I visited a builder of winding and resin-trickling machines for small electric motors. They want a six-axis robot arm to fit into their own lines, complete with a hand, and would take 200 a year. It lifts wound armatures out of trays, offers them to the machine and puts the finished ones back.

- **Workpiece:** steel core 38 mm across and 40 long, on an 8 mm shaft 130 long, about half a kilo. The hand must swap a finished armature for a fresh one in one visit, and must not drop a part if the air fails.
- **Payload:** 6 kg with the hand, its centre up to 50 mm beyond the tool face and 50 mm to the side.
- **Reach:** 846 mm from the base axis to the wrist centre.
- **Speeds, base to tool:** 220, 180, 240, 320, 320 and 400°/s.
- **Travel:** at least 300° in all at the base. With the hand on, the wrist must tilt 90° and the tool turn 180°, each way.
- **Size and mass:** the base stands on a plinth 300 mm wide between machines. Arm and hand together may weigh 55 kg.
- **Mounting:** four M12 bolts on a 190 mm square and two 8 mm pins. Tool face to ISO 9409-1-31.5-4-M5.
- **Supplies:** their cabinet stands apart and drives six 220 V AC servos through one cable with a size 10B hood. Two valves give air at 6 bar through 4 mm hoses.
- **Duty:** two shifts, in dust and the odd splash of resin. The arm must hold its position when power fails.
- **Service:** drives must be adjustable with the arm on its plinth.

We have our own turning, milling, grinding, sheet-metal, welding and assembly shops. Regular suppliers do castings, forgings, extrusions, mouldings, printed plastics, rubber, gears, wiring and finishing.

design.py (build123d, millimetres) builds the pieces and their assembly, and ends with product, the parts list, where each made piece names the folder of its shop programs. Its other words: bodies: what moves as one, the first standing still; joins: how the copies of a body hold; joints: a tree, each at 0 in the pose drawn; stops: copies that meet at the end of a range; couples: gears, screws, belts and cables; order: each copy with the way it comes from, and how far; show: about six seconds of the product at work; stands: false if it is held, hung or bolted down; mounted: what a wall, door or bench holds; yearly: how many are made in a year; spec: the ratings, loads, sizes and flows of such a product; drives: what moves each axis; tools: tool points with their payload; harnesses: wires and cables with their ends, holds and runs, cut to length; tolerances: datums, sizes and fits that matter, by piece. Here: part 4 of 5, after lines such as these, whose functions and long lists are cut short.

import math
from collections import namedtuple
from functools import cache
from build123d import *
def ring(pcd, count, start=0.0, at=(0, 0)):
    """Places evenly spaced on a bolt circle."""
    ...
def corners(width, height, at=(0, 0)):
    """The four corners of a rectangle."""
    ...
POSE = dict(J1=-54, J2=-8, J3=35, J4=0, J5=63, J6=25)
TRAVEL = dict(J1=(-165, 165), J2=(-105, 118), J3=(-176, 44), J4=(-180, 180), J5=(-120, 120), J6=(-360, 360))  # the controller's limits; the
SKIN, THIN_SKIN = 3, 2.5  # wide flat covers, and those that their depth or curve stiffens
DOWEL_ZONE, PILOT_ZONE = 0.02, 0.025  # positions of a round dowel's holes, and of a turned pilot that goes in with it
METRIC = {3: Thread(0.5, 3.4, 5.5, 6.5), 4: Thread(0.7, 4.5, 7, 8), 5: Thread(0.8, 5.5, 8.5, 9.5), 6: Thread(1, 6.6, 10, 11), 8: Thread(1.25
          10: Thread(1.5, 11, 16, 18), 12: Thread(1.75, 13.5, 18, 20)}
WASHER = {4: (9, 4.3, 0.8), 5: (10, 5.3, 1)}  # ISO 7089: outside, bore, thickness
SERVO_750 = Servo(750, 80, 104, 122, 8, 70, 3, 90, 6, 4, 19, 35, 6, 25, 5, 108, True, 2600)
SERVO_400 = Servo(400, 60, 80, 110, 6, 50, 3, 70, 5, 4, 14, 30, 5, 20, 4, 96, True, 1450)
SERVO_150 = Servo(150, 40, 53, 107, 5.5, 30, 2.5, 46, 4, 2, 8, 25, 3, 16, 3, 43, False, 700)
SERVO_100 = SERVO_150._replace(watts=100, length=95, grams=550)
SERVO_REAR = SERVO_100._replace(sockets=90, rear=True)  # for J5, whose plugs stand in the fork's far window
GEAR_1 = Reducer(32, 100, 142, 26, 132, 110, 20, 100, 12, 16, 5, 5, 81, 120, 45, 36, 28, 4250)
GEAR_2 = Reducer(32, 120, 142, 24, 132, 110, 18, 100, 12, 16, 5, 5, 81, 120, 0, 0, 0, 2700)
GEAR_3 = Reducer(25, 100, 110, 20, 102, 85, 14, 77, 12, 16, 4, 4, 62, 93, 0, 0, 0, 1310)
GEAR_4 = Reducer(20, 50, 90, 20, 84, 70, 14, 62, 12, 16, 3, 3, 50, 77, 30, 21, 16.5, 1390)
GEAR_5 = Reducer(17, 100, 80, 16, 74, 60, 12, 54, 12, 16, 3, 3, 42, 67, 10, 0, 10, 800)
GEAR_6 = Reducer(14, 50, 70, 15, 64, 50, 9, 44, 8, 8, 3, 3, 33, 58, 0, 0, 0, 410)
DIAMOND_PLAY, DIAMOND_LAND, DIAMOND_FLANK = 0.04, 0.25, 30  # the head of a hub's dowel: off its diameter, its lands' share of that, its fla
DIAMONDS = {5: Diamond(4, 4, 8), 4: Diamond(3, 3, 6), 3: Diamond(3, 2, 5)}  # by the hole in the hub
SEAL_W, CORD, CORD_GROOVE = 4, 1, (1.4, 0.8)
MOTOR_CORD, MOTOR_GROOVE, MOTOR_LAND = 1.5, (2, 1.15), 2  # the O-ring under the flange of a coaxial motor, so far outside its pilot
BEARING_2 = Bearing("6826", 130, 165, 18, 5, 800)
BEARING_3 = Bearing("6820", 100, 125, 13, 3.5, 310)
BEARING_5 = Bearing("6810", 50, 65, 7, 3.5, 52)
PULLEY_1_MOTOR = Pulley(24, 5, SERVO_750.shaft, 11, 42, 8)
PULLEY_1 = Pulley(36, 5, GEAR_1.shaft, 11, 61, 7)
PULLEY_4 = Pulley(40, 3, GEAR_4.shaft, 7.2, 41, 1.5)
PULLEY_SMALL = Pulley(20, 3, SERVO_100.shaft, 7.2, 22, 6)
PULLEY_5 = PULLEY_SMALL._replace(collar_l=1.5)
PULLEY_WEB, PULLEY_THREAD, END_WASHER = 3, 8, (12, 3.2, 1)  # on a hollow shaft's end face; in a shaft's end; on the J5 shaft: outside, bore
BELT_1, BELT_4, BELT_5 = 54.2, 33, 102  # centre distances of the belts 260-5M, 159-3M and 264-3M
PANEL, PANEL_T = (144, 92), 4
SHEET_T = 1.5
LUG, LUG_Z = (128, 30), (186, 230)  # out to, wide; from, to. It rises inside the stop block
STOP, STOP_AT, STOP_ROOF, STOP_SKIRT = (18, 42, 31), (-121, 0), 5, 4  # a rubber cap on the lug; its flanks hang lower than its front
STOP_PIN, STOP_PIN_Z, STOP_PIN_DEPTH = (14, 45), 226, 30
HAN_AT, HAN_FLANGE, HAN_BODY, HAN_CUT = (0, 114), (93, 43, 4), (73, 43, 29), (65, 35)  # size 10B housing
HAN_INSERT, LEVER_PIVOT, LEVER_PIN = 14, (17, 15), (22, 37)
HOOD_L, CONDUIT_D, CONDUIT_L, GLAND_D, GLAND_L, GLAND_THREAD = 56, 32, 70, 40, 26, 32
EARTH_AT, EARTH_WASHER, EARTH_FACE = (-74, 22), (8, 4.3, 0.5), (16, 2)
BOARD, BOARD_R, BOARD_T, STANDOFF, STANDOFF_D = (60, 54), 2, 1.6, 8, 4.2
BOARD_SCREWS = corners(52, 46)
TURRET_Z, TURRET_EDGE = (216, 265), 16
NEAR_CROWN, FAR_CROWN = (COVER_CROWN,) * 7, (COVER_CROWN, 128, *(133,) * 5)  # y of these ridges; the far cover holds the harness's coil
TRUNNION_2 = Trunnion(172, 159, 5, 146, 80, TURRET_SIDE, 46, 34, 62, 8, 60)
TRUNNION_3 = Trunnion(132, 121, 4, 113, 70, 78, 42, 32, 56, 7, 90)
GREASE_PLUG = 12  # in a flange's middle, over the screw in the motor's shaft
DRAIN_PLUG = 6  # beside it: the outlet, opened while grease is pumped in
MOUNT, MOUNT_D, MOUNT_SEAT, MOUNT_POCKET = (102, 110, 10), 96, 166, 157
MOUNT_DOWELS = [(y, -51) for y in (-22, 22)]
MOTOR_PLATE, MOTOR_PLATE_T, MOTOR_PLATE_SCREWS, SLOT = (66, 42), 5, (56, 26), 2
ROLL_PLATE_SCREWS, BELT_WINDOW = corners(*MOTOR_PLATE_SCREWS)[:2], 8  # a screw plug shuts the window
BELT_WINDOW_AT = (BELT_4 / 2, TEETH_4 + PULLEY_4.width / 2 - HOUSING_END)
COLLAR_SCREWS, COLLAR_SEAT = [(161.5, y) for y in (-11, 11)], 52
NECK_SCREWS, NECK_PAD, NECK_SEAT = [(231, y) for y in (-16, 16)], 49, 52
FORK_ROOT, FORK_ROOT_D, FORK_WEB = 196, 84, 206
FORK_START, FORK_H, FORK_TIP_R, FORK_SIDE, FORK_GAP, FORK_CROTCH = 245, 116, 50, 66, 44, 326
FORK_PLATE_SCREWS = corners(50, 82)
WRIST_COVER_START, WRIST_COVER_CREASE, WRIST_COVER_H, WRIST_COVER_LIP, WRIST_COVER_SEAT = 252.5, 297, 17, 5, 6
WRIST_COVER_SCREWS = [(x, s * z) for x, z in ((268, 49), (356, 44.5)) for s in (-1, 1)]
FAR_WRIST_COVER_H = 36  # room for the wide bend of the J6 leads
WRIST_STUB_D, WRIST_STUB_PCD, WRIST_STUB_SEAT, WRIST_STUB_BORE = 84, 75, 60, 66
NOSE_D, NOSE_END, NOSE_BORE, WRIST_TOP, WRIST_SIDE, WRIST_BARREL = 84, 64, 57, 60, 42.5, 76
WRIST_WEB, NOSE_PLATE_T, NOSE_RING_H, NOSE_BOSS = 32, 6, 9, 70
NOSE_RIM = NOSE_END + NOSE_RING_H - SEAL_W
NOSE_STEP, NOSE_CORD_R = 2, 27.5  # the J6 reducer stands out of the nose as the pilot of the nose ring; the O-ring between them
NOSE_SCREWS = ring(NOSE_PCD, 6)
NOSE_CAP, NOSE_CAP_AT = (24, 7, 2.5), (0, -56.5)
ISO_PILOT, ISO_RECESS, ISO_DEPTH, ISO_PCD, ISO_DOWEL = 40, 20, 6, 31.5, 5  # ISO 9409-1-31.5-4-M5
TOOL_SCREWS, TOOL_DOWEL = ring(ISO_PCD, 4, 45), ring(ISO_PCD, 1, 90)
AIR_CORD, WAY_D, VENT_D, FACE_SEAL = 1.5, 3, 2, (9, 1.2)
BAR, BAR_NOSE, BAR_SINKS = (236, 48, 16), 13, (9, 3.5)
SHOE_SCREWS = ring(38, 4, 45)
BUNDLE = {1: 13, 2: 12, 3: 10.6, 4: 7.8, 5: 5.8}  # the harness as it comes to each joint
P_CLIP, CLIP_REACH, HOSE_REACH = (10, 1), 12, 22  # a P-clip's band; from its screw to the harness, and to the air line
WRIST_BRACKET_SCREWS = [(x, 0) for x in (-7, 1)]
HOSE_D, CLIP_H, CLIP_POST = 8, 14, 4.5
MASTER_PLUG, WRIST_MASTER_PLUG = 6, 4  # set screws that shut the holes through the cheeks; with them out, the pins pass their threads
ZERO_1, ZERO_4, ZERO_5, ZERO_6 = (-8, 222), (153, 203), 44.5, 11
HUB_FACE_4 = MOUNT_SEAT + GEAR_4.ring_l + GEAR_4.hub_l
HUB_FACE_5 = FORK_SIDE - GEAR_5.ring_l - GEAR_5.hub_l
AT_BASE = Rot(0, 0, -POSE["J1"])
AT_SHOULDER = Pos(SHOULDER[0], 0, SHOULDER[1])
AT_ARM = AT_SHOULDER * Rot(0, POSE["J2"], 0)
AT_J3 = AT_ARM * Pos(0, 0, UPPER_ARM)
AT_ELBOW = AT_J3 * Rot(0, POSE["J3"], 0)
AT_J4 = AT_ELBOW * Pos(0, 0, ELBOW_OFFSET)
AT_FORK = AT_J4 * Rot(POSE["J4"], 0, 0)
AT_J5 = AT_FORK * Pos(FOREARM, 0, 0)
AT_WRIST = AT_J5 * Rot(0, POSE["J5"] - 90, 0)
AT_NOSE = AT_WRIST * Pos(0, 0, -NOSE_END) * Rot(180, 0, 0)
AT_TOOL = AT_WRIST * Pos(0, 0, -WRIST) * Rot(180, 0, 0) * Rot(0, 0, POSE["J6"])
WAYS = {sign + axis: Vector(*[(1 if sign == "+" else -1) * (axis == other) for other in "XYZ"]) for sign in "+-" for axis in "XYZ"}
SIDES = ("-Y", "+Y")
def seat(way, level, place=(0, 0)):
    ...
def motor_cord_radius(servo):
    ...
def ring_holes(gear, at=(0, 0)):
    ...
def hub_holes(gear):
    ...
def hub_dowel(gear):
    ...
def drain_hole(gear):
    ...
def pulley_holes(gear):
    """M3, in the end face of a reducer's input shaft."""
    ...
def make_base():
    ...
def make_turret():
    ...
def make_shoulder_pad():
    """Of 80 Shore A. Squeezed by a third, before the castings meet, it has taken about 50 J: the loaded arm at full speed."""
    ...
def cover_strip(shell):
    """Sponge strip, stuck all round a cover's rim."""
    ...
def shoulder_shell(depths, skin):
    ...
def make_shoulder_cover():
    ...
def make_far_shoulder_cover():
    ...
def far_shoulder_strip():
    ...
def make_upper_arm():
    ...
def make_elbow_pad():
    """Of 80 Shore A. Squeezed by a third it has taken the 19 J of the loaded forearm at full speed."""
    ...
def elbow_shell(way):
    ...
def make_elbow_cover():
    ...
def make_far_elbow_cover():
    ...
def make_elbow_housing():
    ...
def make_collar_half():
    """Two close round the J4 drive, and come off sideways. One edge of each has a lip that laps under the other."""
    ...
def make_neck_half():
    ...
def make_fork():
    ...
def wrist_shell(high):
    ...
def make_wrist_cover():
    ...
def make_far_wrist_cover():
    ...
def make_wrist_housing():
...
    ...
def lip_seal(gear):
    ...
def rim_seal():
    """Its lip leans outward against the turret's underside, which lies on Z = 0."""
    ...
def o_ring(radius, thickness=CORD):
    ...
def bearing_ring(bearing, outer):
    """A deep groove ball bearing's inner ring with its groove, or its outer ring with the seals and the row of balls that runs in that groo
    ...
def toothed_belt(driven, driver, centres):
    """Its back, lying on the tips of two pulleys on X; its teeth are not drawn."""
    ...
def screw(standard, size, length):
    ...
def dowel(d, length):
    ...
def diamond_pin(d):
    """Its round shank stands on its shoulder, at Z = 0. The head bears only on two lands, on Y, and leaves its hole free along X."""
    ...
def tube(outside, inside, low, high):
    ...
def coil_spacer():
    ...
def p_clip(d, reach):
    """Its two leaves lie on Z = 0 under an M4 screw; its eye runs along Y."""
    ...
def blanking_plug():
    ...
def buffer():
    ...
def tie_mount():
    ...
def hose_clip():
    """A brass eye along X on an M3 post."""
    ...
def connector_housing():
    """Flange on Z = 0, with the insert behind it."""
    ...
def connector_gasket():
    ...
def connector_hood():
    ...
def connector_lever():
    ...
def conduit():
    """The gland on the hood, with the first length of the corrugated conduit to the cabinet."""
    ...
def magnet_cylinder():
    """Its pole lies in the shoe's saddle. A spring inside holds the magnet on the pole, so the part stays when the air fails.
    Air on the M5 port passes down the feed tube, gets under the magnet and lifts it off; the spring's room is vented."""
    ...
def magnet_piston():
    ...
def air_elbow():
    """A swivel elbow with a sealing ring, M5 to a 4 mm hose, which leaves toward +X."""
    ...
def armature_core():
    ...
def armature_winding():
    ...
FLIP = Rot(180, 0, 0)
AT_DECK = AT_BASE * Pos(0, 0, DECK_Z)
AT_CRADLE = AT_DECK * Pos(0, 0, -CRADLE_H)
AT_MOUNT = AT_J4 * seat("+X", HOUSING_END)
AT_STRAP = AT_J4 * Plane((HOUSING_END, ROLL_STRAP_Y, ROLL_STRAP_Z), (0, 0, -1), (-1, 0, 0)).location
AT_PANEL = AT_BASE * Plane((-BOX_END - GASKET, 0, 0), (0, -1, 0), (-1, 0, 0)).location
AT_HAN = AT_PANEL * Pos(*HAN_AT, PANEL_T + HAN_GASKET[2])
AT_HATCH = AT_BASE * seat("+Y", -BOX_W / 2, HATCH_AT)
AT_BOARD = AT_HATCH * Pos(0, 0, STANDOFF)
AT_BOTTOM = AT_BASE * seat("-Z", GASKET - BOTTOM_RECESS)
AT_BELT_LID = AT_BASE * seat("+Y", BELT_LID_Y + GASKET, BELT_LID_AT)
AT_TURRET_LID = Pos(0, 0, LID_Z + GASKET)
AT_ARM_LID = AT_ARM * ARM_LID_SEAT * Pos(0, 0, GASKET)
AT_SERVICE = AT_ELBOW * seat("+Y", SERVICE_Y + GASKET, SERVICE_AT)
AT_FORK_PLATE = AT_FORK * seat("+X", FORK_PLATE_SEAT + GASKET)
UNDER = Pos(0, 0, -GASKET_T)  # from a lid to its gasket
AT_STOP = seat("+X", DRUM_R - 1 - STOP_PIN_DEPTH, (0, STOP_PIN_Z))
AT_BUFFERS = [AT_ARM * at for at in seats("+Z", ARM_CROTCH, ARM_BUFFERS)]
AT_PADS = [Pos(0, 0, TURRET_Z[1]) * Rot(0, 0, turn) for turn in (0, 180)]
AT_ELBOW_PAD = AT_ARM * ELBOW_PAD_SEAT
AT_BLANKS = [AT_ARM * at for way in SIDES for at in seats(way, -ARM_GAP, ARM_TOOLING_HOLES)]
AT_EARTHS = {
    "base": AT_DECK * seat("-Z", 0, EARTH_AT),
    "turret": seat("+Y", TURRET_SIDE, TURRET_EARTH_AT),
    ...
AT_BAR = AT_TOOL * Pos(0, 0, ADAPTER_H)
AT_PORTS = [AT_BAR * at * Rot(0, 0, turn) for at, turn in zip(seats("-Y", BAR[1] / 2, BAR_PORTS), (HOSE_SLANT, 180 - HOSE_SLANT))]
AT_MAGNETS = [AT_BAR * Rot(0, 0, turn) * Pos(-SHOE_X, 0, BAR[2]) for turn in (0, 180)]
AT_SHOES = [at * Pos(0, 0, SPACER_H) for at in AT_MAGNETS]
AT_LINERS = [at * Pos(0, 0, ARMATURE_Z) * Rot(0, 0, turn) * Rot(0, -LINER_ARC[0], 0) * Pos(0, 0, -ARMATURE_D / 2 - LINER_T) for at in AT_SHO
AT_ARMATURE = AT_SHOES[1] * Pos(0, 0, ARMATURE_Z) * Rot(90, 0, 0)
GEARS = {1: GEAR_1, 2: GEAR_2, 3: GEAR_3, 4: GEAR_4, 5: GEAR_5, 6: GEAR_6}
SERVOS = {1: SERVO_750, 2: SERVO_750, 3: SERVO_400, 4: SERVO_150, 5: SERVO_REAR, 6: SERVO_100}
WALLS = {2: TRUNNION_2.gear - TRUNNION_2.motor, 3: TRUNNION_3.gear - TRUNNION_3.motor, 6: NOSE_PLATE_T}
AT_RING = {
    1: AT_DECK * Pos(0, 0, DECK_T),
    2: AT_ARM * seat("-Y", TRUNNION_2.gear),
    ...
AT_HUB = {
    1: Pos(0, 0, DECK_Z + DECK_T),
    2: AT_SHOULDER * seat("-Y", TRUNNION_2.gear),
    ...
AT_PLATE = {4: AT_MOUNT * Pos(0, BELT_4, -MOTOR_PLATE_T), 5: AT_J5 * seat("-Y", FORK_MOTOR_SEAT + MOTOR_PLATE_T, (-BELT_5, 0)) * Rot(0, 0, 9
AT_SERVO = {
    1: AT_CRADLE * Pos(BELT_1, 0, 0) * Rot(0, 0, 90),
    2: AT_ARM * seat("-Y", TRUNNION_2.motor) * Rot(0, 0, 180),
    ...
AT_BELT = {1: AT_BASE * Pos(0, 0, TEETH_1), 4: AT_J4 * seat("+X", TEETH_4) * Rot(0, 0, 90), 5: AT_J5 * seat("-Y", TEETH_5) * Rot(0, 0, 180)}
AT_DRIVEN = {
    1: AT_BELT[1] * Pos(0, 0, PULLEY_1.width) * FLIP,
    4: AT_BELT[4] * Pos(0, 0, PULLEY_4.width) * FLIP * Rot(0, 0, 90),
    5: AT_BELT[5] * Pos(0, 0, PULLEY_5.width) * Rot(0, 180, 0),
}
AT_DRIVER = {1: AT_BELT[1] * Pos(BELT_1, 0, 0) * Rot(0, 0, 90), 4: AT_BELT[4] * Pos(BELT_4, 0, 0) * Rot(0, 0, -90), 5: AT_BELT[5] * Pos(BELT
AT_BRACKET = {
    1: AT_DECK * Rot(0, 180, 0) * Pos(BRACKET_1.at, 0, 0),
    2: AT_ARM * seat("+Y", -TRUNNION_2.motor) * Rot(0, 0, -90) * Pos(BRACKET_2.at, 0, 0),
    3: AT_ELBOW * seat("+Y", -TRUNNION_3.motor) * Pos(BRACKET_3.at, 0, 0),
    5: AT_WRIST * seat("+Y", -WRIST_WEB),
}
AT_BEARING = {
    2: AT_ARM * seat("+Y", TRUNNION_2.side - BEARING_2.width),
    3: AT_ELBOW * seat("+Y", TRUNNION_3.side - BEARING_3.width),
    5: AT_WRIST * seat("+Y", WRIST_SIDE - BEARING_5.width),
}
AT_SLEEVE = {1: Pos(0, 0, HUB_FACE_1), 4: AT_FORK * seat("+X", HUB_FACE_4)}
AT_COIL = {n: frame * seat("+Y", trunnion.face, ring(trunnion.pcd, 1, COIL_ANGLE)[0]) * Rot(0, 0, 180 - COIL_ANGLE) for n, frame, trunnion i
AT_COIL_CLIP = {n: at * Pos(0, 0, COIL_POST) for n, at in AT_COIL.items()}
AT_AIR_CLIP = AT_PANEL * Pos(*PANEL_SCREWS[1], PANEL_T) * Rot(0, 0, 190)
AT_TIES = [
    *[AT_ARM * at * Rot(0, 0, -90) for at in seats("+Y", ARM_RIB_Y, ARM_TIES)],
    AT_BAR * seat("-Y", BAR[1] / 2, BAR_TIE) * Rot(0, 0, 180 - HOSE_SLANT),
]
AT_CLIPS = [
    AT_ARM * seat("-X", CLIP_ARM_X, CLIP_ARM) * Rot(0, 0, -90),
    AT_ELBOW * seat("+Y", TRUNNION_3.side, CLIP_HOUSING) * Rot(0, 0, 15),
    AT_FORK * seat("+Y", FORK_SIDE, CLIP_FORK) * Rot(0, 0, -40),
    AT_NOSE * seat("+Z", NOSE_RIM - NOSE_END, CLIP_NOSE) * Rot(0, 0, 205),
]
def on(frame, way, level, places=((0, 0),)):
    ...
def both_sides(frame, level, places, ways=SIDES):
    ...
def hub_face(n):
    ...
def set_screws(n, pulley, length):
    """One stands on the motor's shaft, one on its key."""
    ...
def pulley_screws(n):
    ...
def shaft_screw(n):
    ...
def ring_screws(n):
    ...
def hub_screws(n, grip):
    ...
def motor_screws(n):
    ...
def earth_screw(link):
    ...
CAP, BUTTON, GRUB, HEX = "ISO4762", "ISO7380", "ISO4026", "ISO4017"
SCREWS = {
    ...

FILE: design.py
    "Belt window plug": ("elbow", GRUB, BELT_WINDOW, 8, on(AT_MOUNT, "+X", MOUNT_D / 2 - 5, [BELT_WINDOW_AT])),
    "J4 ring screw": ("elbow", CAP, 3, 25, ring_screws(4)),
    "J4 motor screw": ("elbow", CAP, 4, 10, motor_screws(4)),
    "J4 plate screw": ("elbow", CAP, 4, 16, on(AT_PLATE[4], "+Z", MOTOR_PLATE_T + MOUNT[2] + WASHER[4][2], ROLL_PLATE_SCREWS)),
    "J4 motor set screw": ("J4 rotor", GRUB, 3, 5, set_screws(4, PULLEY_SMALL, 5)),
    "J4 pulley screw": ("J4 input", CAP, 3, 10, pulley_screws(4)),
    "Collar screw": ("elbow", CAP, 3, 10, both_sides(AT_J4, COLLAR_SEAT, COLLAR_SCREWS, ("+Z", "-Z"))),
    "J4 hub screw": ("fork", CAP, 3, 12, hub_screws(4, FORK_WEB - HUB_FACE_4)),
    "Neck screw": ("fork", CAP, 3, 10, both_sides(AT_FORK, NECK_SEAT, NECK_SCREWS, ("+Z", "-Z"))),
    "Fork plate screw": ("fork", BUTTON, 3, 8, on(AT_FORK_PLATE, "+Z", SHEET_T, FORK_PLATE_SCREWS)),
    "J5 ring screw": ("fork", CAP, 3, 22, on(AT_RING[5], "-Z", 0, ring_holes(GEAR_5))),
    "J5 motor screw": ("fork", CAP, 4, 10, motor_screws(5)),
    "J5 plate screw": ("fork", CAP, 4, 12, on(AT_PLATE[5], "-Z", WASHER[4][2], corners(*MOTOR_PLATE_SCREWS))),
    "J5 motor set screw": ("J5 rotor", GRUB, 3, 5, set_screws(5, PULLEY_SMALL, 5)),
    "J5 pulley screw": ("J5 input", BUTTON, 3, 8, on(AT_DRIVEN[5], "-Z", PULLEY_5.collar_l + END_WASHER[2])),
    "Wrist mastering plug": ("fork", GRUB, WRIST_MASTER_PLUG, WRIST_MASTER_PLUG, on(AT_J5, "-Y", FORK_SIDE - 1, [(ZERO_5, 0)])),  # sunk under the cover's strip

    "Wrist stub screw": ("fork", CAP, 3, 12, on(AT_J5, "+Y", FORK_SIDE, ring(WRIST_STUB_PCD, 4, 45))),
    "Wrist cover screw": ("fork", CAP, 3, 12, both_sides(AT_FORK, FORK_SIDE + WRIST_COVER_SEAT, WRIST_COVER_SCREWS)),
    "J5 hub screw": ("wrist", CAP, 3, 12, hub_screws(5, HUB_FACE_5 - WRIST_WEB)),
    "Wrist bracket screw": ("wrist", BUTTON, 3, 6, on(AT_BRACKET[5], "+Z", SHEET_T, WRIST_BRACKET_SCREWS)),
    "J6 ring screw": ("wrist", CAP, 3, 28, ring_screws(6)),
    "J6 motor screw": ("wrist", CAP, 4, 10, motor_screws(6)),
    "J6 shaft screw": ("J6 rotor", CAP, 3, 8, shaft_screw(6)),
    "Nose ring screw": ("wrist", BUTTON, 3, 12, on(AT_WRIST, "-Z", NOSE_RIM, NOSE_SCREWS)),
    "J6 hub screw": ("hand", CAP, 3, 12, on(AT_TOOL, "+Z", -ISO_DEPTH - 4, hub_holes(GEAR_6))),
    "Hand screw": ("hand", CAP, 5, 30, on(AT_BAR, "+Z", BAR[2] - BAR_SINKS[0], TOOL_SCREWS)),
    "Shoe screw": ("hand", CAP, 3, 30, [at for magnet in AT_MAGNETS for at in on(magnet, "-Z", BAR[2] - BAR_SINKS[1], SHOE_SCREWS)]),
    "Hand tie screw": ("hand", BUTTON, 3, 8, on(AT_TIES[2], "+Z", 2)),
}


def screws(name):
    _, standard, size, length, places = SCREWS[name]
    return [at * screw(standard, size, length) for at in places]


def washers(name):
    _, _, size, _, places = SCREWS[name]
    outside, inside, thick = WASHER[size]
    return [at * Pos(0, 0, -thick) * tube(outside, inside, 0, thick) for at in places]


def hub_pin(n):
    """The pilot centres the hub, and this pin only clocks it: its lands lie along the bolt circle."""
    gear = GEARS[n]
    return on(AT_HUB[n], "+Z", hub_face(n), hub_dowel(gear))[0] * diamond_pin(gear.dowel)


def ring_seal(n):
    return AT_RING[n] * Pos(0, 0, GEARS[n].ring_l - SEAL_W) * lip_seal(GEARS[n])


def ring_cord(n):
    return AT_RING[n] * Pos(0, 0, CORD_GROOVE[1] / 2) * o_ring(cord_radii(GEARS[n])[0])


def hub_cord(n):
    return AT_HUB[n] * Pos(0, 0, hub_face(n) - CORD_GROOVE[1] / 2) * o_ring(cord_radii(GEARS[n])[1])


def motor_cord(n):
    return AT_SERVO[n] * Pos(0, 0, MOTOR_GROOVE[1] / 2) * o_ring(motor_cord_radius(SERVOS[n]), MOTOR_CORD)


def drain_plug(n, trunnion):
    return on(AT_HUB[n], "+Z", hub_face(n) + trunnion.cap, drain_hole(GEARS[n]))[0] * screw(GRUB, DRAIN_PLUG, DRAIN_PLUG)


if __name__ == "__main__":
    shoulder_pad, small_pulley, shoe, shoe_spacer, saddle_liner = make_shoulder_pad(), make_small_pulley(), make_shoe(), make_shoe_spacer(), make_saddle_liner()
    collar_half, neck_half = make_collar_half(), make_neck_half()
    assembly = Compound(children=[
        AT_BASE * make_base(),  # Base-1
        AT_BOTTOM * make_bottom_plate(),  # Bottom plate-1
        AT_BOTTOM * UNDER * make_bottom_gasket(),  # Bottom gasket-1
        AT_BELT_LID * make_belt_lid(),  # Belt lid-1
        AT_BELT_LID * UNDER * make_belt_lid_gasket(),  # Belt lid gasket-1
        Pos(0, 0, TURRET_Z[0]) * rim_seal(),  # Rim seal-1
        AT_BASE * Pos(*STOP_AT, LUG_Z[1]) * make_stop_block(),  # Stop block-1
        AT_PANEL * make_connector_plate(),  # Connector plate-1
        AT_PANEL * UNDER * make_panel_gasket(),  # Panel gasket-1
        AT_AIR_CLIP * p_clip(HOSE_D, HOSE_REACH),  # Air clip-1
        AT_PANEL * Pos(0, 0, PANEL_T) * connector_gasket(),  # Connector gasket-1
        AT_HAN * connector_housing(),  # Connector housing-1
        AT_HAN * connector_hood(),  # Connector hood-1
        *[AT_HAN * Rot(0, 0, turn) * connector_lever() for turn in (0, 180)],  # Connector lever
        AT_HAN * Pos(0, 0, HAN_BODY[2] + HOOD_L) * conduit(),  # Conduit-1
        AT_HATCH * make_hatch(),  # Hatch-1
        AT_HATCH * Pos(0, 0, SHEET_T) * make_hatch_gasket(),  # Hatch gasket-1
        *[at * tube(STANDOFF_D, 3, 0, STANDOFF) for at in on(AT_HATCH, "+Z", 0, BOARD_SCREWS)],  # Standoff
        AT_BOARD * make_encoder_board(),  # Encoder board-1
        AT_DECK * make_deck(),  # Deck-1
        *[at * tube(*EARTH_WASHER[:2], 0, EARTH_WASHER[2]) for at in AT_EARTHS.values()],  # Earth lock washer
        AT_CRADLE * make_motor_cradle(),  # Motor cradle-1
        AT_CRADLE * make_cradle_rail(),  # Cradle rail-1
        *washers("Cradle screw"),  # Cradle washer
        AT_BRACKET[1] * make_cable_bracket(),  # Cable bracket-1
        Location() * make_turret(),  # Turret-1
        AT_TURRET_LID * make_turret_lid(),  # Turret lid-1
        AT_TURRET_LID * UNDER * make_turret_gasket(),  # Turret gasket-1
        AT_STOP * dowel(*STOP_PIN),  # Stop pin-1
        *[at * buffer() for at in AT_BUFFERS],  # Buffer
        *[at * shoulder_pad for at in AT_PADS],  # Shoulder pad
        AT_ELBOW_PAD * make_elbow_pad(),  # Elbow pad-1
        AT_SLEEVE[1] * make_base_sleeve(),  # Base sleeve-1
        AT_SHOULDER * seat("-Y", 0) * make_shoulder_flange(),  # Shoulder flange-1
        AT_SHOULDER * seat("+Y", 0) * make_shoulder_stub(),  # Shoulder stub-1
        Location() * make_shoulder_cover(),  # Shoulder cover-1
        Location() * make_far_shoulder_cover(),  # Far shoulder cover-1
        Location() * cover_strip(shoulder_shell(NEAR_CROWN, SKIN)),  # Shoulder cover strip-1
        Location() * far_shoulder_strip(),  # Far shoulder cover strip-1
        *[at * coil_spacer() for at in AT_COIL.values()],  # Coil spacer
        AT_COIL_CLIP[2] * p_clip(BUNDLE[2], CLIP_REACH),  # Shoulder clip-1
        AT_COIL_CLIP[3] * p_clip(BUNDLE[3], CLIP_REACH),  # Elbow clip-1
        AT_SERVO[3] * Pos(0, 0, -SERVO_400.length) * make_elbow_coil_floor(),  # Elbow coil floor-1
        AT_ARM * make_upper_arm(),  # Upper arm-1
        AT_ARM_LID * make_arm_lid(),  # Arm lid-1
        AT_ARM_LID * UNDER * make_arm_lid_gasket(),  # Arm lid gasket-1
        *[at * blanking_plug() for at in AT_BLANKS],  # Blanking plug
        AT_BRACKET[2] * make_shoulder_bracket(),  # Shoulder bracket-1
        AT_J3 * seat("-Y", 0) * make_elbow_flange(),  # Elbow flange-1
        AT_J3 * seat("+Y", 0) * make_elbow_stub(),  # Elbow stub-1
        AT_ARM * make_elbow_cover(),  # Elbow cover-1
        AT_ARM * make_far_elbow_cover(),  # Far elbow cover-1
        AT_ARM * cover_strip(elbow_shell("-Y")),  # Elbow cover strip-1
        AT_ARM * cover_strip(elbow_shell("+Y")),  # Far elbow cover strip-1
        AT_ELBOW * make_elbow_housing(),  # Elbow housing-1
        AT_BRACKET[3] * make_elbow_bracket(),  # Elbow bracket-1
        AT_SERVICE * make_service_lid(),  # Service lid-1
        AT_SERVICE * UNDER * make_service_gasket(),  # Service gasket-1
        AT_MOUNT * make_roll_mount(),  # Roll mount-1
        AT_STRAP * make_roll_strap(),  # Roll strap-1
        AT_MOUNT * make_collar_gasket(),  # Collar gasket-1
        *[AT_J4 * turn * collar_half for turn in (Location(), FLIP)],  # Collar half
        AT_FORK * make_fork(),  # Fork-1
        AT_SLEEVE[4] * make_roll_sleeve(),  # Roll sleeve-1
        *[AT_FORK * turn * neck_half for turn in (Location(), FLIP)],  # Neck half
        AT_FORK_PLATE * make_fork_plate(),  # Fork plate-1
        AT_FORK_PLATE * UNDER * make_fork_gasket(),  # Fork gasket-1
        AT_J5 * seat("+Y", 0) * make_wrist_stub(),  # Wrist stub-1
        AT_FORK * seat("-Y", FORK_SIDE) * make_wrist_cover(),  # Wrist cover-1
        AT_FORK * seat("+Y", FORK_SIDE) * make_far_wrist_cover(),  # Far wrist cover-1
        AT_FORK * seat("-Y", FORK_SIDE) * cover_strip(wrist_shell(WRIST_COVER_H)),  # Wrist cover strip-1
        AT_FORK * seat("+Y", FORK_SIDE) * cover_strip(wrist_shell(FAR_WRIST_COVER_H)),  # Far wrist cover strip-1
        AT_WRIST * make_wrist_housing(),  # Wrist housing-1
        AT_BRACKET[5] * make_wrist_bracket(),  # Wrist bracket-1
        AT_WRIST * seat("-Y", NOSE_D / 2 - NOSE_CAP[2], NOSE_CAP_AT) * make_nose_cap(),  # Nose cap-1
        AT_SERVO[6] * make_nose_plate(),  # Nose plate-1
        AT_NOSE * make_nose_ring(),  # Nose ring-1
        AT_TOOL * make_tool_flange(),  # Tool flange-1
        *[AT_SERVO[n] * servo_case(SERVO_750) for n in (1, 2)],  # Servo 750 W
        *[AT_SERVO[n] * servo_rotor(SERVO_750) for n in (1, 2)],  # Rotor 750 W
        AT_SERVO[3] * servo_case(SERVO_400),  # Servo 400 W-1
        AT_SERVO[3] * servo_rotor(SERVO_400),  # Rotor 400 W-1
        AT_SERVO[4] * servo_case(SERVO_150),  # Servo 150 W-1
        AT_SERVO[4] * servo_rotor(SERVO_150),  # Rotor 150 W-1
        AT_SERVO[5] * servo_case(SERVO_REAR),  # Servo 100 W rear plugs-1
        AT_SERVO[5] * servo_rotor(SERVO_REAR),  # Rotor 100 W rear plugs-1
        AT_SERVO[6] * servo_case(SERVO_100),  # Servo 100 W-1
        AT_SERVO[6] * servo_rotor(SERVO_100),  # Rotor 100 W-1
        AT_PLATE[4] * make_roll_motor_plate(),  # Roll motor plate-1
        AT_PLATE[5] * make_motor_plate(),  # Motor plate-1
        *[washer for n in (4, 5) for washer in washers(f"J{n} plate screw")],  # Plate washer
        *[AT_HUB[n] * Pos(0, 0, hub_face(n) + GREASE_PLUG) * screw(GRUB, GREASE_PLUG, GREASE_PLUG) for n in (2, 3)],  # Grease plug
        *[drain_plug(n, trunnion) for n, trunnion in ((2, TRUNNION_2), (3, TRUNNION_3))],  # Drain plug
        AT_RING[1] * reducer_ring(GEAR_1),  # J1 flexspline ring-1
        AT_HUB[1] * reducer_hub(GEAR_1),  # J1 circular spline hub-1
        AT_RING[1] * wave_generator(GEAR_1),  # J1 wave generator-1
        ring_seal(1),  # J1 lip seal-1
        hub_pin(1),  # J1 dowel-1
        AT_RING[2] * reducer_ring(GEAR_2),  # J2 flexspline ring-1
        AT_HUB[2] * reducer_hub(GEAR_2),  # J2 circular spline hub-1
        AT_SERVO[2] * Pos(0, 0, WALLS[2]) * wave_generator(GEAR_2, SERVOS[2], WALLS[2]),  # J2 wave generator-1
        ring_seal(2),  # J2 lip seal-1
        hub_pin(2),  # J2 dowel-1
        ring_cord(2),  # J2 ring O-ring-1
        hub_cord(2),  # J2 hub O-ring-1
        motor_cord(2),  # J2 motor O-ring-1
        AT_BEARING[2] * bearing_ring(BEARING_2, False),  # J2 bearing inner ring-1
        AT_BEARING[2] * bearing_ring(BEARING_2, True),  # J2 bearing outer ring-1
        AT_RING[3] * reducer_ring(GEAR_3),  # J3 flexspline ring-1
        AT_HUB[3] * reducer_hub(GEAR_3),  # J3 circular spline hub-1
        AT_SERVO[3] * Pos(0, 0, WALLS[3]) * wave_generator(GEAR_3, SERVOS[3], WALLS[3]),  # J3 wave generator-1
        ring_seal(3),  # J3 lip seal-1
        hub_pin(3),  # J3 dowel-1
        ring_cord(3),  # J3 ring O-ring-1
        hub_cord(3),  # J3 hub O-ring-1
        motor_cord(3),  # J3 motor O-ring-1
        AT_BEARING[3] * bearing_ring(BEARING_3, False),  # J3 bearing inner ring-1
        AT_BEARING[3] * bearing_ring(BEARING_3, True),  # J3 bearing outer ring-1
        AT_RING[4] * reducer_ring(GEAR_4),  # J4 flexspline ring-1
        AT_HUB[4] * reducer_hub(GEAR_4),  # J4 circular spline hub-1
        AT_RING[4] * wave_generator(GEAR_4),  # J4 wave generator-1
        ring_seal(4),  # J4 lip seal-1
        hub_pin(4),  # J4 dowel-1
        AT_RING[5] * reducer_ring(GEAR_5),  # J5 flexspline ring-1
        AT_HUB[5] * reducer_hub(GEAR_5),  # J5 circular spline hub-1
        AT_RING[5] * wave_generator(GEAR_5),  # J5 wave generator-1
        ring_seal(5),  # J5 lip seal-1
        hub_pin(5),  # J5 dowel-1
        AT_BEARING[5] * bearing_ring(BEARING_5, False),  # J5 bearing inner ring-1
        AT_BEARING[5] * bearing_ring(BEARING_5, True),  # J5 bearing outer ring-1
        AT_RING[6] * reducer_ring(GEAR_6),  # J6 flexspline ring-1
        AT_HUB[6] * reducer_hub(GEAR_6),  # J6 circular spline hub-1
        AT_SERVO[6] * Pos(0, 0, WALLS[6]) * wave_generator(GEAR_6, SERVOS[6], WALLS[6]),  # J6 wave generator-1
        AT_RING[6] * Pos(0, 0, hub_face(6) - SEAL_W) * lip_seal(GEAR_6),  # J6 lip seal-1
        hub_pin(6),  # J6 dowel-1
        ring_cord(6),  # J6 ring O-ring-1
        hub_cord(6),  # J6 hub O-ring-1
        motor_cord(6),  # J6 motor O-ring-1
        AT_NOSE * Pos(0, 0, -CORD_GROOVE[1] / 2) * o_ring(NOSE_CORD_R),  # Nose O-ring-1
        AT_DRIVER[1] * make_base_motor_pulley(),  # Base motor pulley-1
        AT_DRIVEN[1] * make_base_pulley(),  # Base pulley-1
        AT_DRIVEN[4] * make_roll_pulley(),  # Roll pulley-1
        *[AT_DRIVER[n] * small_pulley for n in (4, 5)],  # Small pulley
        AT_DRIVEN[5] * make_wrist_pulley(),  # Wrist pulley-1
        AT_DRIVEN[5] * seat("-Z", PULLEY_5.collar_l) * tube(*END_WASHER[:2], 0, END_WASHER[2]),  # Pulley washer-1
        AT_BELT[1] * toothed_belt(PULLEY_1, PULLEY_1_MOTOR, BELT_1),  # J1 belt-1
        AT_BELT[4] * toothed_belt(PULLEY_4, PULLEY_SMALL, BELT_4),  # J4 belt-1
        AT_BELT[5] * toothed_belt(PULLEY_SMALL, PULLEY_SMALL, BELT_5),  # J5 belt-1
        *[at * tie_mount() for at in AT_TIES],  # Tie mount
        *[at * hose_clip() for at in AT_CLIPS],  # Hose clip
        *[at * dowel(4, 12) for at in on(AT_MOUNT, "+Z", -5, MOUNT_DOWELS)],  # Mount dowel
        *[at * air_elbow() for at in AT_PORTS],  # Air elbow
        AT_TOOL * make_hand_adapter(),  # Hand adapter-1
        on(AT_TOOL, "+Z", -ISO_DEPTH, TOOL_DOWEL)[0] * dowel(ISO_DOWEL, 30),  # Hand dowel-1
        AT_BAR * make_crossbar(),  # Crossbar-1
        *[at * Pos(0, 0, -FACE_SEAL[1] / 2) * o_ring((FACE_SEAL[0] - AIR_CORD) / 2, AIR_CORD) for at in AT_MAGNETS],  # Port O-ring
        AT_MAGNETS[0] * shoe_spacer,  # Black spacer-1
        AT_MAGNETS[1] * shoe_spacer,  # Bright spacer-1
        AT_SHOES[0] * shoe,  # Bright shoe-1
        AT_SHOES[1] * shoe,  # Black shoe-1
        *[at * saddle_liner for at in AT_LINERS],  # Saddle liner
        *[at * magnet_cylinder() for at in AT_MAGNETS],  # Magnet cylinder
        *[at * magnet_piston() for at in AT_MAGNETS],  # Magnet piston
        AT_ARMATURE * armature_core(),  # Armature core-1
        *[AT_ARMATURE * turn * armature_winding() for turn in (Location(), FLIP)],  # Armature winding
        *screws("J1 ring screw"),  # J1 ring screw
        *screws("J1 motor screw"),  # J1 motor screw
        *screws("J1 motor set screw"),  # J1 motor set screw
        *screws("J1 pulley screw"),  # J1 pulley screw
        *screws("Cradle screw"),  # Cradle screw
        *screws("Rail screw"),  # Rail screw
        *screws("Jack screw"),  # Jack screw
        *screws("Deck screw"),  # Deck screw
        *screws("Base bracket screw"),  # Base bracket screw
        *screws("Earth screw"),  # Earth screw
        *screws("Stop block screw"),  # Stop block screw
        *screws("Drum screw"),  # Drum screw
        *screws("Bottom screw"),  # Bottom screw
        *screws("Belt lid screw"),  # Belt lid screw
        *screws("Connector plate screw"),  # Connector plate screw
        *screws("Air clip screw"),  # Air clip screw
        *screws("Connector screw"),  # Connector screw
        *screws("Hatch screw"),  # Hatch screw
        *screws("Board screw"),  # Board screw
        *screws("J1 hub screw"),  # J1 hub screw
        *screws("Turret lid screw"),  # Turret lid screw
        *screws("Turret earth screw"),  # Turret earth screw
        *screws("Shoulder pad screw"),  # Shoulder pad screw
        *screws("Shoulder clip screw"),  # Shoulder clip screw
        *screws("Shoulder flange screw"),  # Shoulder flange screw
        *screws("Shoulder stub screw"),  # Shoulder stub screw
        *screws("J2 hub screw"),  # J2 hub screw
        *screws("Shoulder mastering plug"),  # Shoulder mastering plug
        *screws("Shoulder cover screw"),  # Shoulder cover screw
        *screws("J2 ring screw"),  # J2 ring screw
        *screws("J2 motor screw"),  # J2 motor screw
        *screws("J2 shaft screw"),  # J2 shaft screw
        *screws("Shoulder bracket screw"),  # Shoulder bracket screw
        *screws("Arm tie screw"),  # Arm tie screw
        *screws("Arm buffer screw"),  # Arm buffer screw
        *screws("Elbow pad screw"),  # Elbow pad screw
        *screws("Arm lid screw"),  # Arm lid screw
        *screws("Elbow clip screw"),  # Elbow clip screw
        *screws("Upper arm earth screw"),  # Upper arm earth screw
        *screws("Elbow flange screw"),  # Elbow flange screw
        *screws("Elbow stub screw"),  # Elbow stub screw
        *screws("J3 hub screw"),  # J3 hub screw
        *screws("Elbow mastering plug"),  # Elbow mastering plug
        *screws("Elbow cover screw"),  # Elbow cover screw
        *screws("J3 ring screw"),  # J3 ring screw
        *screws("J3 motor screw"),  # J3 motor screw
        *screws("J3 shaft screw"),  # J3 shaft screw
        *screws("Elbow bracket screw"),  # Elbow bracket screw
        *screws("Service lid screw"),  # Service lid screw
        *screws("Mount screw"),  # Mount screw
        *screws("Roll strap screw"),  # Roll strap screw
        *screws("Belt window plug"),  # Belt window plug
        *screws("Elbow earth screw"),  # Elbow earth screw
        *screws("J4 ring screw"),  # J4 ring screw
        *screws("J4 motor screw"),  # J4 motor screw
        *screws("J4 plate screw"),  # J4 plate screw
        *screws("J4 motor set screw"),  # J4 motor set screw
        *screws("J4 pulley screw"),  # J4 pulley screw
        *screws("Collar screw"),  # Collar screw
        *screws("J4 hub screw"),  # J4 hub screw
        *screws("Neck screw"),  # Neck screw
        *screws("Fork plate screw"),  # Fork plate screw
        *screws("Fork earth screw"),  # Fork earth screw

        *screws("J5 ring screw"),  # J5 ring screw
        *screws("J5 motor screw"),  # J5 motor screw
        *screws("J5 plate screw"),  # J5 plate screw
        *screws("J5 motor set screw"),  # J5 motor set screw
        *screws("J5 pulley screw"),  # J5 pulley screw
        *screws("Wrist mastering plug"),  # Wrist mastering plug
        *screws("Wrist stub screw"),  # Wrist stub screw
        *screws("Wrist cover screw"),  # Wrist cover screw
        *screws("J5 hub screw"),  # J5 hub screw
        *screws("Wrist bracket screw"),  # Wrist bracket screw
        *screws("Wrist earth screw"),  # Wrist earth screw
        *screws("J6 ring screw"),  # J6 ring screw
        *screws("J6 motor screw"),  # J6 motor screw
        *screws("J6 shaft screw"),  # J6 shaft screw
        *screws("Nose ring screw"),  # Nose ring screw
        *screws("J6 hub screw"),  # J6 hub screw
        *screws("Hand screw"),  # Hand screw
        *screws("Shoe screw"),  # Shoe screw
        *screws("Hand tie screw"),  # Hand tie screw
    ])


# ---------------------------------------------------------------- The product
ORANGE, BLACK = "#ee7d1e paint", "#1d1d20 paint"
CAST, BAR_STOCK, SHEET = "aluminium A356", "aluminium 6061-T6", "steel DC01"
LINKS = ("base", "turret", "upper arm", "elbow", "fork", "wrist", "hand")
DRIVE_ON = {1: "base", 2: "upper arm", 3: "elbow", 4: "elbow", 5: "fork", 6: "wrist"}  # the link that carries motor and ring
HUB_ON = {1: "turret", 2: "turret", 3: "upper arm", 4: "fork", 5: "wrist", 6: "hand"}
HUB_SEAT = {1: "Turret", 2: "Shoulder flange", 3: "Elbow flange", 4: "Fork", 5: "Wrist housing", 6: "Tool flange"}  # the piece that is bolted to the hub
CASE = {1: "Servo 750 W-1", 2: "Servo 750 W-2", 3: "Servo 400 W-1", 4: "Servo 150 W-1", 5: "Servo 100 W rear plugs-1", 6: "Servo 100 W-1"}
ROTOR = {n: name.replace("Servo", "Rotor") for n, name in CASE.items()}
PULLEYS = {1: ("Base motor pulley-1", "Base pulley-1"), 4: ("Small pulley-1", "Roll pulley-1"), 5: ("Small pulley-2", "Wrist pulley-1")}
BEARINGS = {2: BEARING_2, 3: BEARING_3, 5: BEARING_5}
RATINGS = {1: (137, 333, 220), 2: (178, 459, 180), 3: (87, 204, 240), 4: (33, 73, 320), 5: (22, 54, 320), 6: (5.4, 18, 400)}  # N m rated and peak, degrees a second
HIGH_TORQUE = (2, 3, 4)  # these axes take their ratings from the reducers' high-torque series, which has the same faces


def point(frame, x=0.0, y=0.0, z=0.0):
    return [round(v, 3) for v in (frame * Pos(x, y, z)).position]


def toward(frame, way="+Z"):
    return [round(v, 6) for v in (frame * Pos(WAYS[way] if isinstance(way, str) else Vector(way).normalized())).position - frame.position]


AXES = {1: (AT_HUB[1], "+Z"), 2: (AT_SHOULDER, "+Y"), 3: (AT_J3, "+Y"), 4: (AT_RING[4], "+Z"), 5: (AT_J5, "+Y"), 6: (AT_RING[6], "+Z")}


def copies(name, count=None):
    return [f"{name}-{k + 1}" for k in range(count or len(SCREWS[name][4]))]


PLATE_WASHERS = {4: copies("Plate washer", 6)[:2], 5: copies("Plate washer", 6)[2:]}
EARTH_WASHERS = dict(zip(AT_EARTHS, copies("Earth lock washer", len(AT_EARTHS))))
GASKETS = {"Bottom plate": "Bottom gasket", "Belt lid": "Belt lid gasket", "Connector plate": "Panel gasket", "Hatch": "Hatch gasket", "Turret lid": "Turret gasket", "Arm lid": "Arm lid gasket",
           "Service lid": "Service gasket", "Elbow housing": "Collar gasket", "Fork plate": "Fork gasket"}  # each is self-adhesive, and stuck on the piece named
COVERS = {"turret": ("Shoulder cover", "Far shoulder cover"), "upper arm": ("Elbow cover", "Far elbow cover"), "fork": ("Wrist cover", "Far wrist cover")}


def made(material, finish, *names):
    return {name: {"folder": name.lower().replace(" ", "_"), "material": material, "finish": finish} for name in names}


def thread(size, start, end, male=False, pitch=None):
    return {"male": male, "d": size, "pitch": pitch or METRIC[size].pitch, "from": list(start), "to": list(end)}


def bought(name, material, finish, grams, **more):
    return {"bought": name, "material": material, "finish": finish, "grams": round(grams, 1), **more}


def closely_placed(holes, pilots=()):
    return {"features": [{"at": [round(v, 3) for v in at], "position": zone} for places, zone in ((holes, DOWEL_ZONE), (pilots, PILOT_ZONE)) for at in places]}


def servo_pieces(n):
    servo = SERVOS[n]
    name = f"AC servo motor 220 V {servo.watts} W, 6000 rpm at most, short {servo.frame} mm frame, {'rear' if servo.rear else 'side'} sockets, with shaft seal, 24 V brake and 17-bit multi-turn encoder"
    end = thread(servo.end_screw, (0, 0, servo.shaft_l), (0, 0, servo.shaft_l - 2.5 * servo.end_screw))
    return {CASE[n][:-2]: bought(name, "aluminium", "black paint", 0.78 * servo.grams), ROTOR[n][:-2]: bought(name, "steel", "steel", 0.22 * servo.grams, threads=[end])}


def joint_pieces(n):
    gear, face = GEARS[n], hub_face(n)
    build = "hollow shaft" if gear.hollow else "input shaft" if gear.shaft else "for a motor shaft"
    series = " of the high-torque series" if n in HIGH_TORQUE else ""
    name = f"strain wave reducer size {gear.size}{series}, {gear.ratio}:1, {build}, with crossed roller bearing"
    tail = {"threads": [thread(3, (x, y, -gear.tail), (x, y, PULLEY_THREAD - gear.tail)) for x, y in pulley_holes(gear)]} if gear.shaft else {}
    head_l, shank, shank_l = DIAMONDS[gear.dowel]
    pin = f"diamond locating pin, hardened, shank {shank} p6 x {shank_l}, head {gear.dowel - DIAMOND_PLAY:g} x {head_l}"
    pieces = {
        f"J{n} flexspline ring": bought(name, "steel", "steel", (0.36 if gear.hollow else 0.45) * gear.grams),
        f"J{n} circular spline hub": bought(name, "steel", "steel", 0.37 * gear.grams, threads=[thread(gear.screw, (x, y, face), (x, y, face - 2.5 * gear.screw)) for x, y in hub_holes(gear)]),
        f"J{n} wave generator": bought(name, "steel", "blackened steel", (0.27 if gear.hollow else 0.18) * gear.grams, **tail),
        f"J{n} lip seal": bought(f"radial lip seal {gear.hub_d} x {gear.seal} x {SEAL_W}, NBR", "rubber NBR", "black rubber", gear.seal / 12),
        f"J{n} dowel": bought(pin, "steel", "steel", 0.00785 * diamond_pin(gear.dowel).volume),
    }
    if n in WALLS:
        pieces |= {f"J{n} {where} O-ring": {"bought": f"ORING {2 * radius - CORD:g}x{CORD}"} for where, radius in zip(("ring", "hub"), cord_radii(gear))}
        pieces[f"J{n} motor O-ring"] = {"bought": f"ORING {2 * motor_cord_radius(SERVOS[n]) - MOTOR_CORD:g}x{MOTOR_CORD}"}
    if n in BEARINGS:
        bearing = BEARINGS[n]
        name = f"ball bearing {bearing.name}-2RS, {bearing.bore} x {bearing.outside} x {bearing.width}"
        pieces |= {f"J{n} bearing {race} ring": bought(name, "bearing steel 100Cr6", "steel", share * bearing.grams) for race, share in (("inner", 0.35), ("outer", 0.65))}
    return pieces


def bodies():
    found = {
        "base": [],
        "turret": ["Turret-1", "Turret lid-1", "Turret gasket-1", "Base sleeve-1", "Shoulder flange-1", "Shoulder stub-1", "Coil spacer-1", "Shoulder clip-1", "Grease plug-1", "Drain plug-1",
                   "Stop pin-1", *copies("Shoulder pad", 2)],
        "upper arm": ["Upper arm-1", "Arm lid-1", "Arm lid gasket-1", "Shoulder bracket-1", "Elbow flange-1", "Elbow stub-1", "Coil spacer-2", "Elbow clip-1", "Hose clip-1", "Grease plug-2",
                      "Drain plug-2", "Elbow pad-1", *copies("Buffer", 2), *copies("Tie mount", 2), *copies("Blanking plug", 4)],
        "elbow": ["Elbow housing-1", "Elbow bracket-1", "Elbow coil floor-1", "Service lid-1", "Service gasket-1", "Roll mount-1", "Roll strap-1", "Roll motor plate-1", "Hose clip-2", "Collar gasket-1",
                  *copies("Collar half", 2), *copies("Mount dowel", 2), *PLATE_WASHERS[4]],
        "fork": ["Fork-1", "Roll sleeve-1", "Fork plate-1", "Fork gasket-1", "Wrist stub-1", "Motor plate-1", "Hose clip-3", *copies("Neck half", 2), *PLATE_WASHERS[5]],
        "wrist": ["Wrist housing-1", "Wrist bracket-1", "Nose plate-1", "Nose ring-1", "Nose O-ring-1", "Hose clip-4", "Nose cap-1"],
        "hand": ["Tool flange-1", "Hand adapter-1", "Hand dowel-1", "Crossbar-1", "Black spacer-1", "Bright spacer-1", "Bright shoe-1", "Black shoe-1", "Tie mount-3",
                 *copies("Saddle liner", 4), *copies("Magnet cylinder", 2), *copies("Port O-ring", 2), *copies("Air elbow", 2), "Armature core-1", *copies("Armature winding", 2)],
        "magnet 1": ["Magnet piston-1"],
        "magnet 2": ["Magnet piston-2"],
    }
    for n in GEARS:
        fixed, output = found[DRIVE_ON[n]], found[HUB_ON[n]]
        fixed += [CASE[n], f"J{n} flexspline ring-1", f"J{n} lip seal-1"]
        output += [f"J{n} circular spline hub-1", f"J{n} dowel-1"]
        if n in PULLEYS:
            fixed.append(f"J{n} belt-1")
            found[f"J{n} rotor"] = [ROTOR[n], PULLEYS[n][0]]
            found[f"J{n} input"] = [f"J{n} wave generator-1", PULLEYS[n][1]]
        else:
            fixed += [f"J{n} ring O-ring-1", f"J{n} motor O-ring-1"]
            output.append(f"J{n} hub O-ring-1")
            found[f"J{n} rotor"] = [ROTOR[n], f"J{n} wave generator-1"]
        if n in BEARINGS:
            found[LINKS[n]].append(f"J{n} bearing outer ring-1")
            found[LINKS[n - 1]].append(f"J{n} bearing inner ring-1")
    found["J5 input"].append("Pulley washer-1")
    for link, washer in EARTH_WASHERS.items():
        found[link].append(washer)
    for link, covers in COVERS.items():
        found[link] += [f"{cover}{part}-1" for cover in covers for part in ("", " strip")]
    for name, (body, *_) in SCREWS.items():
        found[body] += copies(name)
    return found


def joints(n):
    frame, way = AXES[n]
    axis, name = toward(frame, way), f"J{n}"
    yield {"name": name, "type": "hinge", "on": LINKS[n - 1], "moves": LINKS[n], "at": point(frame), "axis": axis, "range": [end - POSE[name] for end in TRAVEL[name]]}
    yield {"name": f"{name} rotor", "type": "hinge", "on": DRIVE_ON[n], "moves": f"{name} rotor", "at": point(AT_SERVO[n]), "axis": axis}
    if n in PULLEYS:
        yield {"name": f"{name} input", "type": "hinge", "on": DRIVE_ON[n], "moves": f"{name} input", "at": point(AT_RING[n]), "axis": axis}


def couples(n):
    """Seen from the flexspline, the wave generator makes one turn more than the nominal ratio for each turn of the circular spline."""
    ratio = (GEARS[n].ratio + 1) * (1 if HUB_ON[n] == LINKS[n] else -1)
    yield {"follows": f"J{n} input" if n in PULLEYS else f"J{n} rotor", "drive": f"J{n}", "ratio": ratio, "unit": True,
           "between": [f"J{n} wave generator-1", f"J{n} circular spline hub-1" if ratio > 0 else f"J{n} flexspline ring-1"]}
    if n in PULLEYS:
        yield {"follows": f"J{n} rotor", "drive": f"J{n} input", "between": list(PULLEYS[n]), "belt": f"J{n} belt-1"}


def put(names, frame=None, way="+Z", travel=60):
    step = {"put": [names] if isinstance(names, str) else list(names)}
    return step if frame is None else step | {"from": toward(frame, way), "travel": travel}


def group(name, *steps):
    return {"group": name, "steps": list(steps)}


def drive_in(*names):
    """One step for the screws of a name that come from one side."""
    for name in names:
        *_, length, places = SCREWS[name]
        sides = {}
        for copy, at in zip(copies(name), places):
            sides.setdefault(tuple(round(v, 3) + 0.0 for v in toward(at)), (at, []))[1].append(copy)
        for at, lot in sides.values():
            yield put(lot, at, travel=length + 10)


def reducer(n):
    """A reducer made ready on the bench, with its seals."""
    steps = [put([f"J{n} flexspline ring-1", f"J{n} circular spline hub-1", f"J{n} wave generator-1"])]
    if n != 6:  # the reducer's maker fits this seal
        steps.append(put(f"J{n} lip seal-1", AT_RING[n]))
    if n in WALLS:
        steps += [put(f"J{n} ring O-ring-1", AT_RING[n], "-Z"), put(f"J{n} hub O-ring-1", AT_RING[n])]
    if n == 6:
        steps.append(put("Nose O-ring-1", AT_RING[n]))
    return group(f"J{n} reducer", *steps)


def pinned(n):
    """The dowel is pressed to its shoulder into the bare piece, with an anvil behind it. The punch has a socket that clocks the head."""
    return [put(f"{HUB_SEAT[n]}-1"), put(f"J{n} dowel-1", AT_RING[n], "-Z")]


def servo(n):
    cord = [put(f"J{n} motor O-ring-1", AT_SERVO[n], "-Z", 180)] * (n in WALLS)
    return [*cord, put([CASE[n], ROTOR[n]], AT_SERVO[n], "-Z", 180), *drive_in(f"J{n} motor screw")]


def bearing(n, way="+Z"):
    return put([f"J{n} bearing inner ring-1", f"J{n} bearing outer ring-1"], AT_BEARING[n], way)


def belt(n):
    # An endless belt: it goes on with the motor, which is then drawn back to tension it
    return {"put": [f"J{n} belt-1"], "in_place": "threaded"}


def coaxial_joint(n, joint):
    """Cable bracket and motor from the far side, reducer and flange from the near side. The stub comes last, and is tightened after the joint has been swung."""
    past_bearing = [[travel * v for v in toward(AT_BRACKET[n], way)] for way, travel in (((-1, 0, 1), 6), ("+Z", 150))]
    return [put(f"{joint} bracket-1") | {"path": past_bearing}, *drive_in(f"{joint} bracket screw"), *servo(n),
            reducer(n), put(f"@J{n} reducer", AT_RING[n], travel=80), *drive_in(f"J{n} ring screw", f"J{n} shaft screw"),
            group(f"{joint} flange", *pinned(n)), put(f"@{joint} flange", AT_RING[n]),
            *drive_in(f"J{n} hub screw", f"{joint} flange screw", f"{joint} mastering plug"), put([f"Grease plug-{n - 1}", f"Drain plug-{n - 1}"], AT_RING[n]),
            put(f"{joint} stub-1", AT_RING[n], "-Z"), *drive_in(f"{joint} stub screw"), *[put("Elbow coil floor-1", AT_COIL[n])] * (n == 3),
            put(f"Coil spacer-{n - 1}", AT_COIL[n]), put(f"{joint} clip-1", AT_COIL[n]), *drive_in(f"{joint} clip screw")]


def earthed(link):
    return [put(EARTH_WASHERS[link], AT_EARTHS[link], travel=20), *drive_in(earth_screw(link))]


def shut(lid, frame, screws_name, travel=60):
    return [group(lid, put(f"{lid}-1"), put(f"{GASKETS[lid]}-1", frame, "-Z")), put(f"@{lid}", frame, travel=travel), *drive_in(screws_name)]


def covered(cover, way):
    return [group(cover, put(f"{cover}-1"), put(f"{cover} strip-1", AT_ARM, -WAYS[way])), put(f"@{cover}", AT_ARM, way)]


def halves(name, frame):
    return [put(copy, frame, way, 80) for copy, way in zip(copies(name, 2), SIDES)]


ORDER = [
    put("Base-1"),
    reducer(1),
    group("J1 motor", put([CASE[1], ROTOR[1]]), put("Base motor pulley-1", AT_BASE), *drive_in("J1 motor set screw"), put("Motor cradle-1", AT_BASE), *drive_in("J1 motor screw")),
    group("J1 drive", put("Deck-1"), put("@J1 reducer", AT_BASE), *drive_in("J1 ring screw"), put("Base pulley-1", AT_BASE, "-Z"), *drive_in("J1 pulley screw"),
          put("Cradle rail-1", AT_BASE, "-Z"), *drive_in("Rail screw"), put("@J1 motor", AT_BASE, "-Z"), belt(1), put(copies("Cradle washer", 4), AT_BASE, "+Y", 20),
          *drive_in("Jack screw", "Cradle screw"), put("Cable bracket-1", AT_BRACKET[1]), *drive_in("Base bracket screw")),
    put("@J1 drive", AT_BASE, travel=240), *drive_in("Deck screw"), put("Rim seal-1", AT_BASE),
    put("Stop block-1", AT_BASE), *drive_in("Stop block screw", "Drum screw"),
    group("turret", *pinned(1), put("Base sleeve-1", AT_BASE, "-Z"), put("Stop pin-1", AT_STOP), put(copies("Shoulder pad", 2), AT_BASE), *drive_in("Shoulder pad screw")),
    put("@turret", AT_BASE, travel=110), *drive_in("J1 hub screw"), *earthed("base"), *earthed("turret"),
    *shut("Turret lid", AT_TURRET_LID, "Turret lid screw", 230),
    group("upper arm", put("Upper arm-1"), bearing(2), put(copies("Tie mount", 2), AT_TIES[0], travel=80), put(copies("Buffer", 2), AT_ARM), put("Elbow pad-1", AT_ELBOW_PAD),
          *[put(name, at, travel=20) for name, at in zip(copies("Blanking plug", 4), AT_BLANKS)], *drive_in("Arm tie screw", "Arm buffer screw", "Elbow pad screw")),
    put("@upper arm", AT_ARM, travel=220), *coaxial_joint(2, "Shoulder"),
    group("elbow", put("Elbow housing-1"), bearing(3), put([*copies("Mount dowel", 2), "Collar gasket-1"], AT_MOUNT)),
    put("@elbow", AT_ARM, travel=200), *coaxial_joint(3, "Elbow"), *earthed("upper arm"),
    reducer(4),
    group("J4 motor", put("Roll motor plate-1"), *servo(4), put("Small pulley-1", AT_MOUNT), *drive_in("J4 motor set screw")),
    group("J4 drive", put("Roll mount-1"), put("@J4 reducer", AT_MOUNT), *drive_in("J4 ring screw"), put("Roll pulley-1", AT_MOUNT, "-Z"), *drive_in("J4 pulley screw"),
          put("@J4 motor", AT_MOUNT, "-Z"), belt(4), put(PLATE_WASHERS[4], AT_MOUNT, "+Z", 20), *drive_in("J4 plate screw", "Belt window plug"), put("Roll strap-1", AT_STRAP), *drive_in("Roll strap screw"),
          put("Roll sleeve-1", AT_MOUNT, travel=80)),
    put("@J4 drive", AT_MOUNT, travel=180), *drive_in("Mount screw"), *earthed("elbow"),
    group("fork", *pinned(4)), put("@fork", AT_FORK, "+X", 90), *drive_in("J4 hub screw"),
    *shut("Fork plate", AT_FORK_PLATE, "Fork plate screw", 140),
    group("wrist housing", *pinned(5)), put("@wrist housing", AT_FORK, "+X", 130),
    reducer(5), put("@J5 reducer", AT_FORK, "-Y"), *drive_in("J5 ring screw", "J5 hub screw"),
    put("Wrist bracket-1", AT_BRACKET[5], travel=110), *drive_in("Wrist bracket screw"),
    group("wrist stub", put("Wrist stub-1"), bearing(5, "-Z")), put("@wrist stub", AT_FORK, "+Y"), *drive_in("Wrist stub screw"), *earthed("fork"), *earthed("wrist"),
    put("Wrist pulley-1", AT_FORK, "-Y"), put("Pulley washer-1", AT_FORK, "-Y", 20), *drive_in("J5 pulley screw", "Wrist mastering plug"),
    group("J5 motor", put("Motor plate-1"), *servo(5), put("Small pulley-2", AT_FORK, "-Y"), *drive_in("J5 motor set screw")),
    put("@J5 motor", AT_FORK, "-Y", 130), belt(5), put(PLATE_WASHERS[5], AT_FORK, "-Y", 20), *drive_in("J5 plate screw"),
    reducer(6),
    group("J6 drive", put("Nose plate-1"), *servo(6), put("@J6 reducer", AT_TOOL), *drive_in("J6 shaft screw")),
    put("@J6 drive", AT_TOOL, travel=140), *drive_in("J6 ring screw"),
    put("Nose ring-1", AT_TOOL), *drive_in("Nose ring screw"), put("J6 lip seal-1", AT_TOOL),
    group("tool flange", *pinned(6)), put("@tool flange", AT_TOOL), *drive_in("J6 hub screw"), put("Nose cap-1", AT_WRIST, "-Y"),
    group("hatch", put("Hatch-1"), put(copies("Standoff", 4), AT_HATCH, "-Z"), put("Hatch gasket-1", AT_HATCH), put("Encoder board-1", AT_HATCH), *drive_in("Board screw")),
    put("@hatch", AT_HATCH, "-Z"), *drive_in("Hatch screw"),
    group("connector", put("Connector plate-1"), put("Panel gasket-1", AT_PANEL, "-Z"), put("Connector gasket-1", AT_PANEL), put("Connector housing-1", AT_PANEL), *drive_in("Connector screw")),
    put("@connector", AT_PANEL), put("Air clip-1", AT_PANEL), *drive_in("Connector plate screw", "Air clip screw"),
    *shut("Bottom plate", AT_BOTTOM, "Bottom screw"), *shut("Belt lid", AT_BELT_LID, "Belt lid screw"),
    *shut("Arm lid", AT_ARM_LID, "Arm lid screw"), *shut("Service lid", AT_SERVICE, "Service lid screw"),
    *[step for covers in COVERS.values() for cover, way in zip(covers, SIDES) for step in covered(cover, way)],
    *halves("Collar half", AT_J4), *halves("Neck half", AT_FORK),
    *drive_in("Shoulder cover screw", "Elbow cover screw", "Wrist cover screw", "Collar screw", "Neck screw"),
    group("hand", put("Crossbar-1"), put([*copies("Air elbow", 2), "Tie mount-3"], AT_BAR, "-Y"), *drive_in("Hand tie screw"), put(copies("Port O-ring", 2), AT_TOOL),
          *[put([f"Magnet cylinder-{k}", f"Magnet piston-{k}"], AT_TOOL) for k in (1, 2)], put(["Black spacer-1", "Bright spacer-1"], AT_TOOL), put(["Bright shoe-1", "Black shoe-1"], AT_TOOL),
          *drive_in("Shoe screw"), put(copies("Saddle liner", 4), AT_TOOL), put("Hand adapter-1", AT_TOOL, "-Z"), put("Hand dowel-1", AT_TOOL, "-Z")),
    put("@hand", AT_TOOL), *drive_in("Hand screw"),
    *[put(name, at) for name, at in zip(copies("Hose clip", len(AT_CLIPS)), AT_CLIPS)],
    put("Connector hood-1", AT_PANEL), put("Connector lever-1", AT_PANEL, "+X"), put("Connector lever-2", AT_PANEL, "-X"), put("Conduit-1", AT_PANEL),
    put(["Armature core-1", *copies("Armature winding", 2)], AT_TOOL),
]

# Supplies, all from the controller's cabinet through the connector on the base. The cabinet has the mains breaker, and its stop circuit cuts the amplifiers and the brake supply.
#   Motors J1 to J6: 3 x 220 V from one current-limited amplifier each, 4.2, 4.2, 2.6, 1.5, 1.0 and 1.0 A (three times that for a second), on contacts 1 to 24 with their earths.
#   Brakes: 24 V, 2 A in all, fused (2.5 A) on the encoder board (J3). Each coil returns by a wire of its own to its relay and hold-to-run release button in the cabinet,
#     and is quenched on the board by a two-way 33 V suppressor, so that it closes in about 25 ms.
#   Encoders: 5 V, 0.6 A in all, fused (1.1 A) on the board (J2), whose 3.6 V cell keeps their turn counts: 3.4 V behind 100 ohms and a Schottky diode, at 0.6 mA.
#     Each encoder has a screened twisted triple for 5 V, 0 V and the cell, a screened twisted pair for its RS-485, and a 0 V contact of its own in the connector.
#     The screens pass every plug on contacts of their own, and end on the clamp of the connector's screened module.
#   Earth: a fine-stranded AWG16 bond runs from the connector's PE terminals to a screw in every link up to the wrist housing, 0.04 ohms in all; each motor has its earth core besides.
#   Hand: air at 6 bar from two valves in the station, one hose for each magnet. Air releases; without it the magnets hold.
MOTOR_AMPS = {1: (4.2, 20, 0.42), 2: (4.2, 20, 0.42), 3: (2.6, 22, 0.32), 4: (1.5, 24, 0.26), 5: (1.0, 24, 0.26), 6: (1.0, 24, 0.26)}  # phase, its AWG, brake
PLUGGED_AFTER = {2: "Shoulder clip screw-1", 4: "Mount screw-1", 5: "J5 plate screw-1", 6: "@tool flange"}
PHASES = (("U", "red"), ("V", "white"), ("W", "black"), ("PE", "green-yellow"))
BOND_WIRE = "AWG16 PTFE flex green-yellow"
CONTACTS = {str(k + 1): point(AT_HAN, 7 * (k // 6 - 3), 4.5 * (k % 6 - 2.5), -HAN_INSERT) for k in range(24)} | {f"PE{k}": point(AT_HAN, -28, 18 * k - 27, -HAN_INSERT) for k in (1, 2)}
SIGNAL_CONTACTS = {str(k + 1): point(AT_HAN, 12 + 4 * (k % 3), 3.2 * (k // 3 - 4), -HAN_INSERT) for k in range(27)} | {f"S{k}": point(AT_HAN, 24, 3.2 * (k - 4), -HAN_INSERT) for k in range(1, 8)}
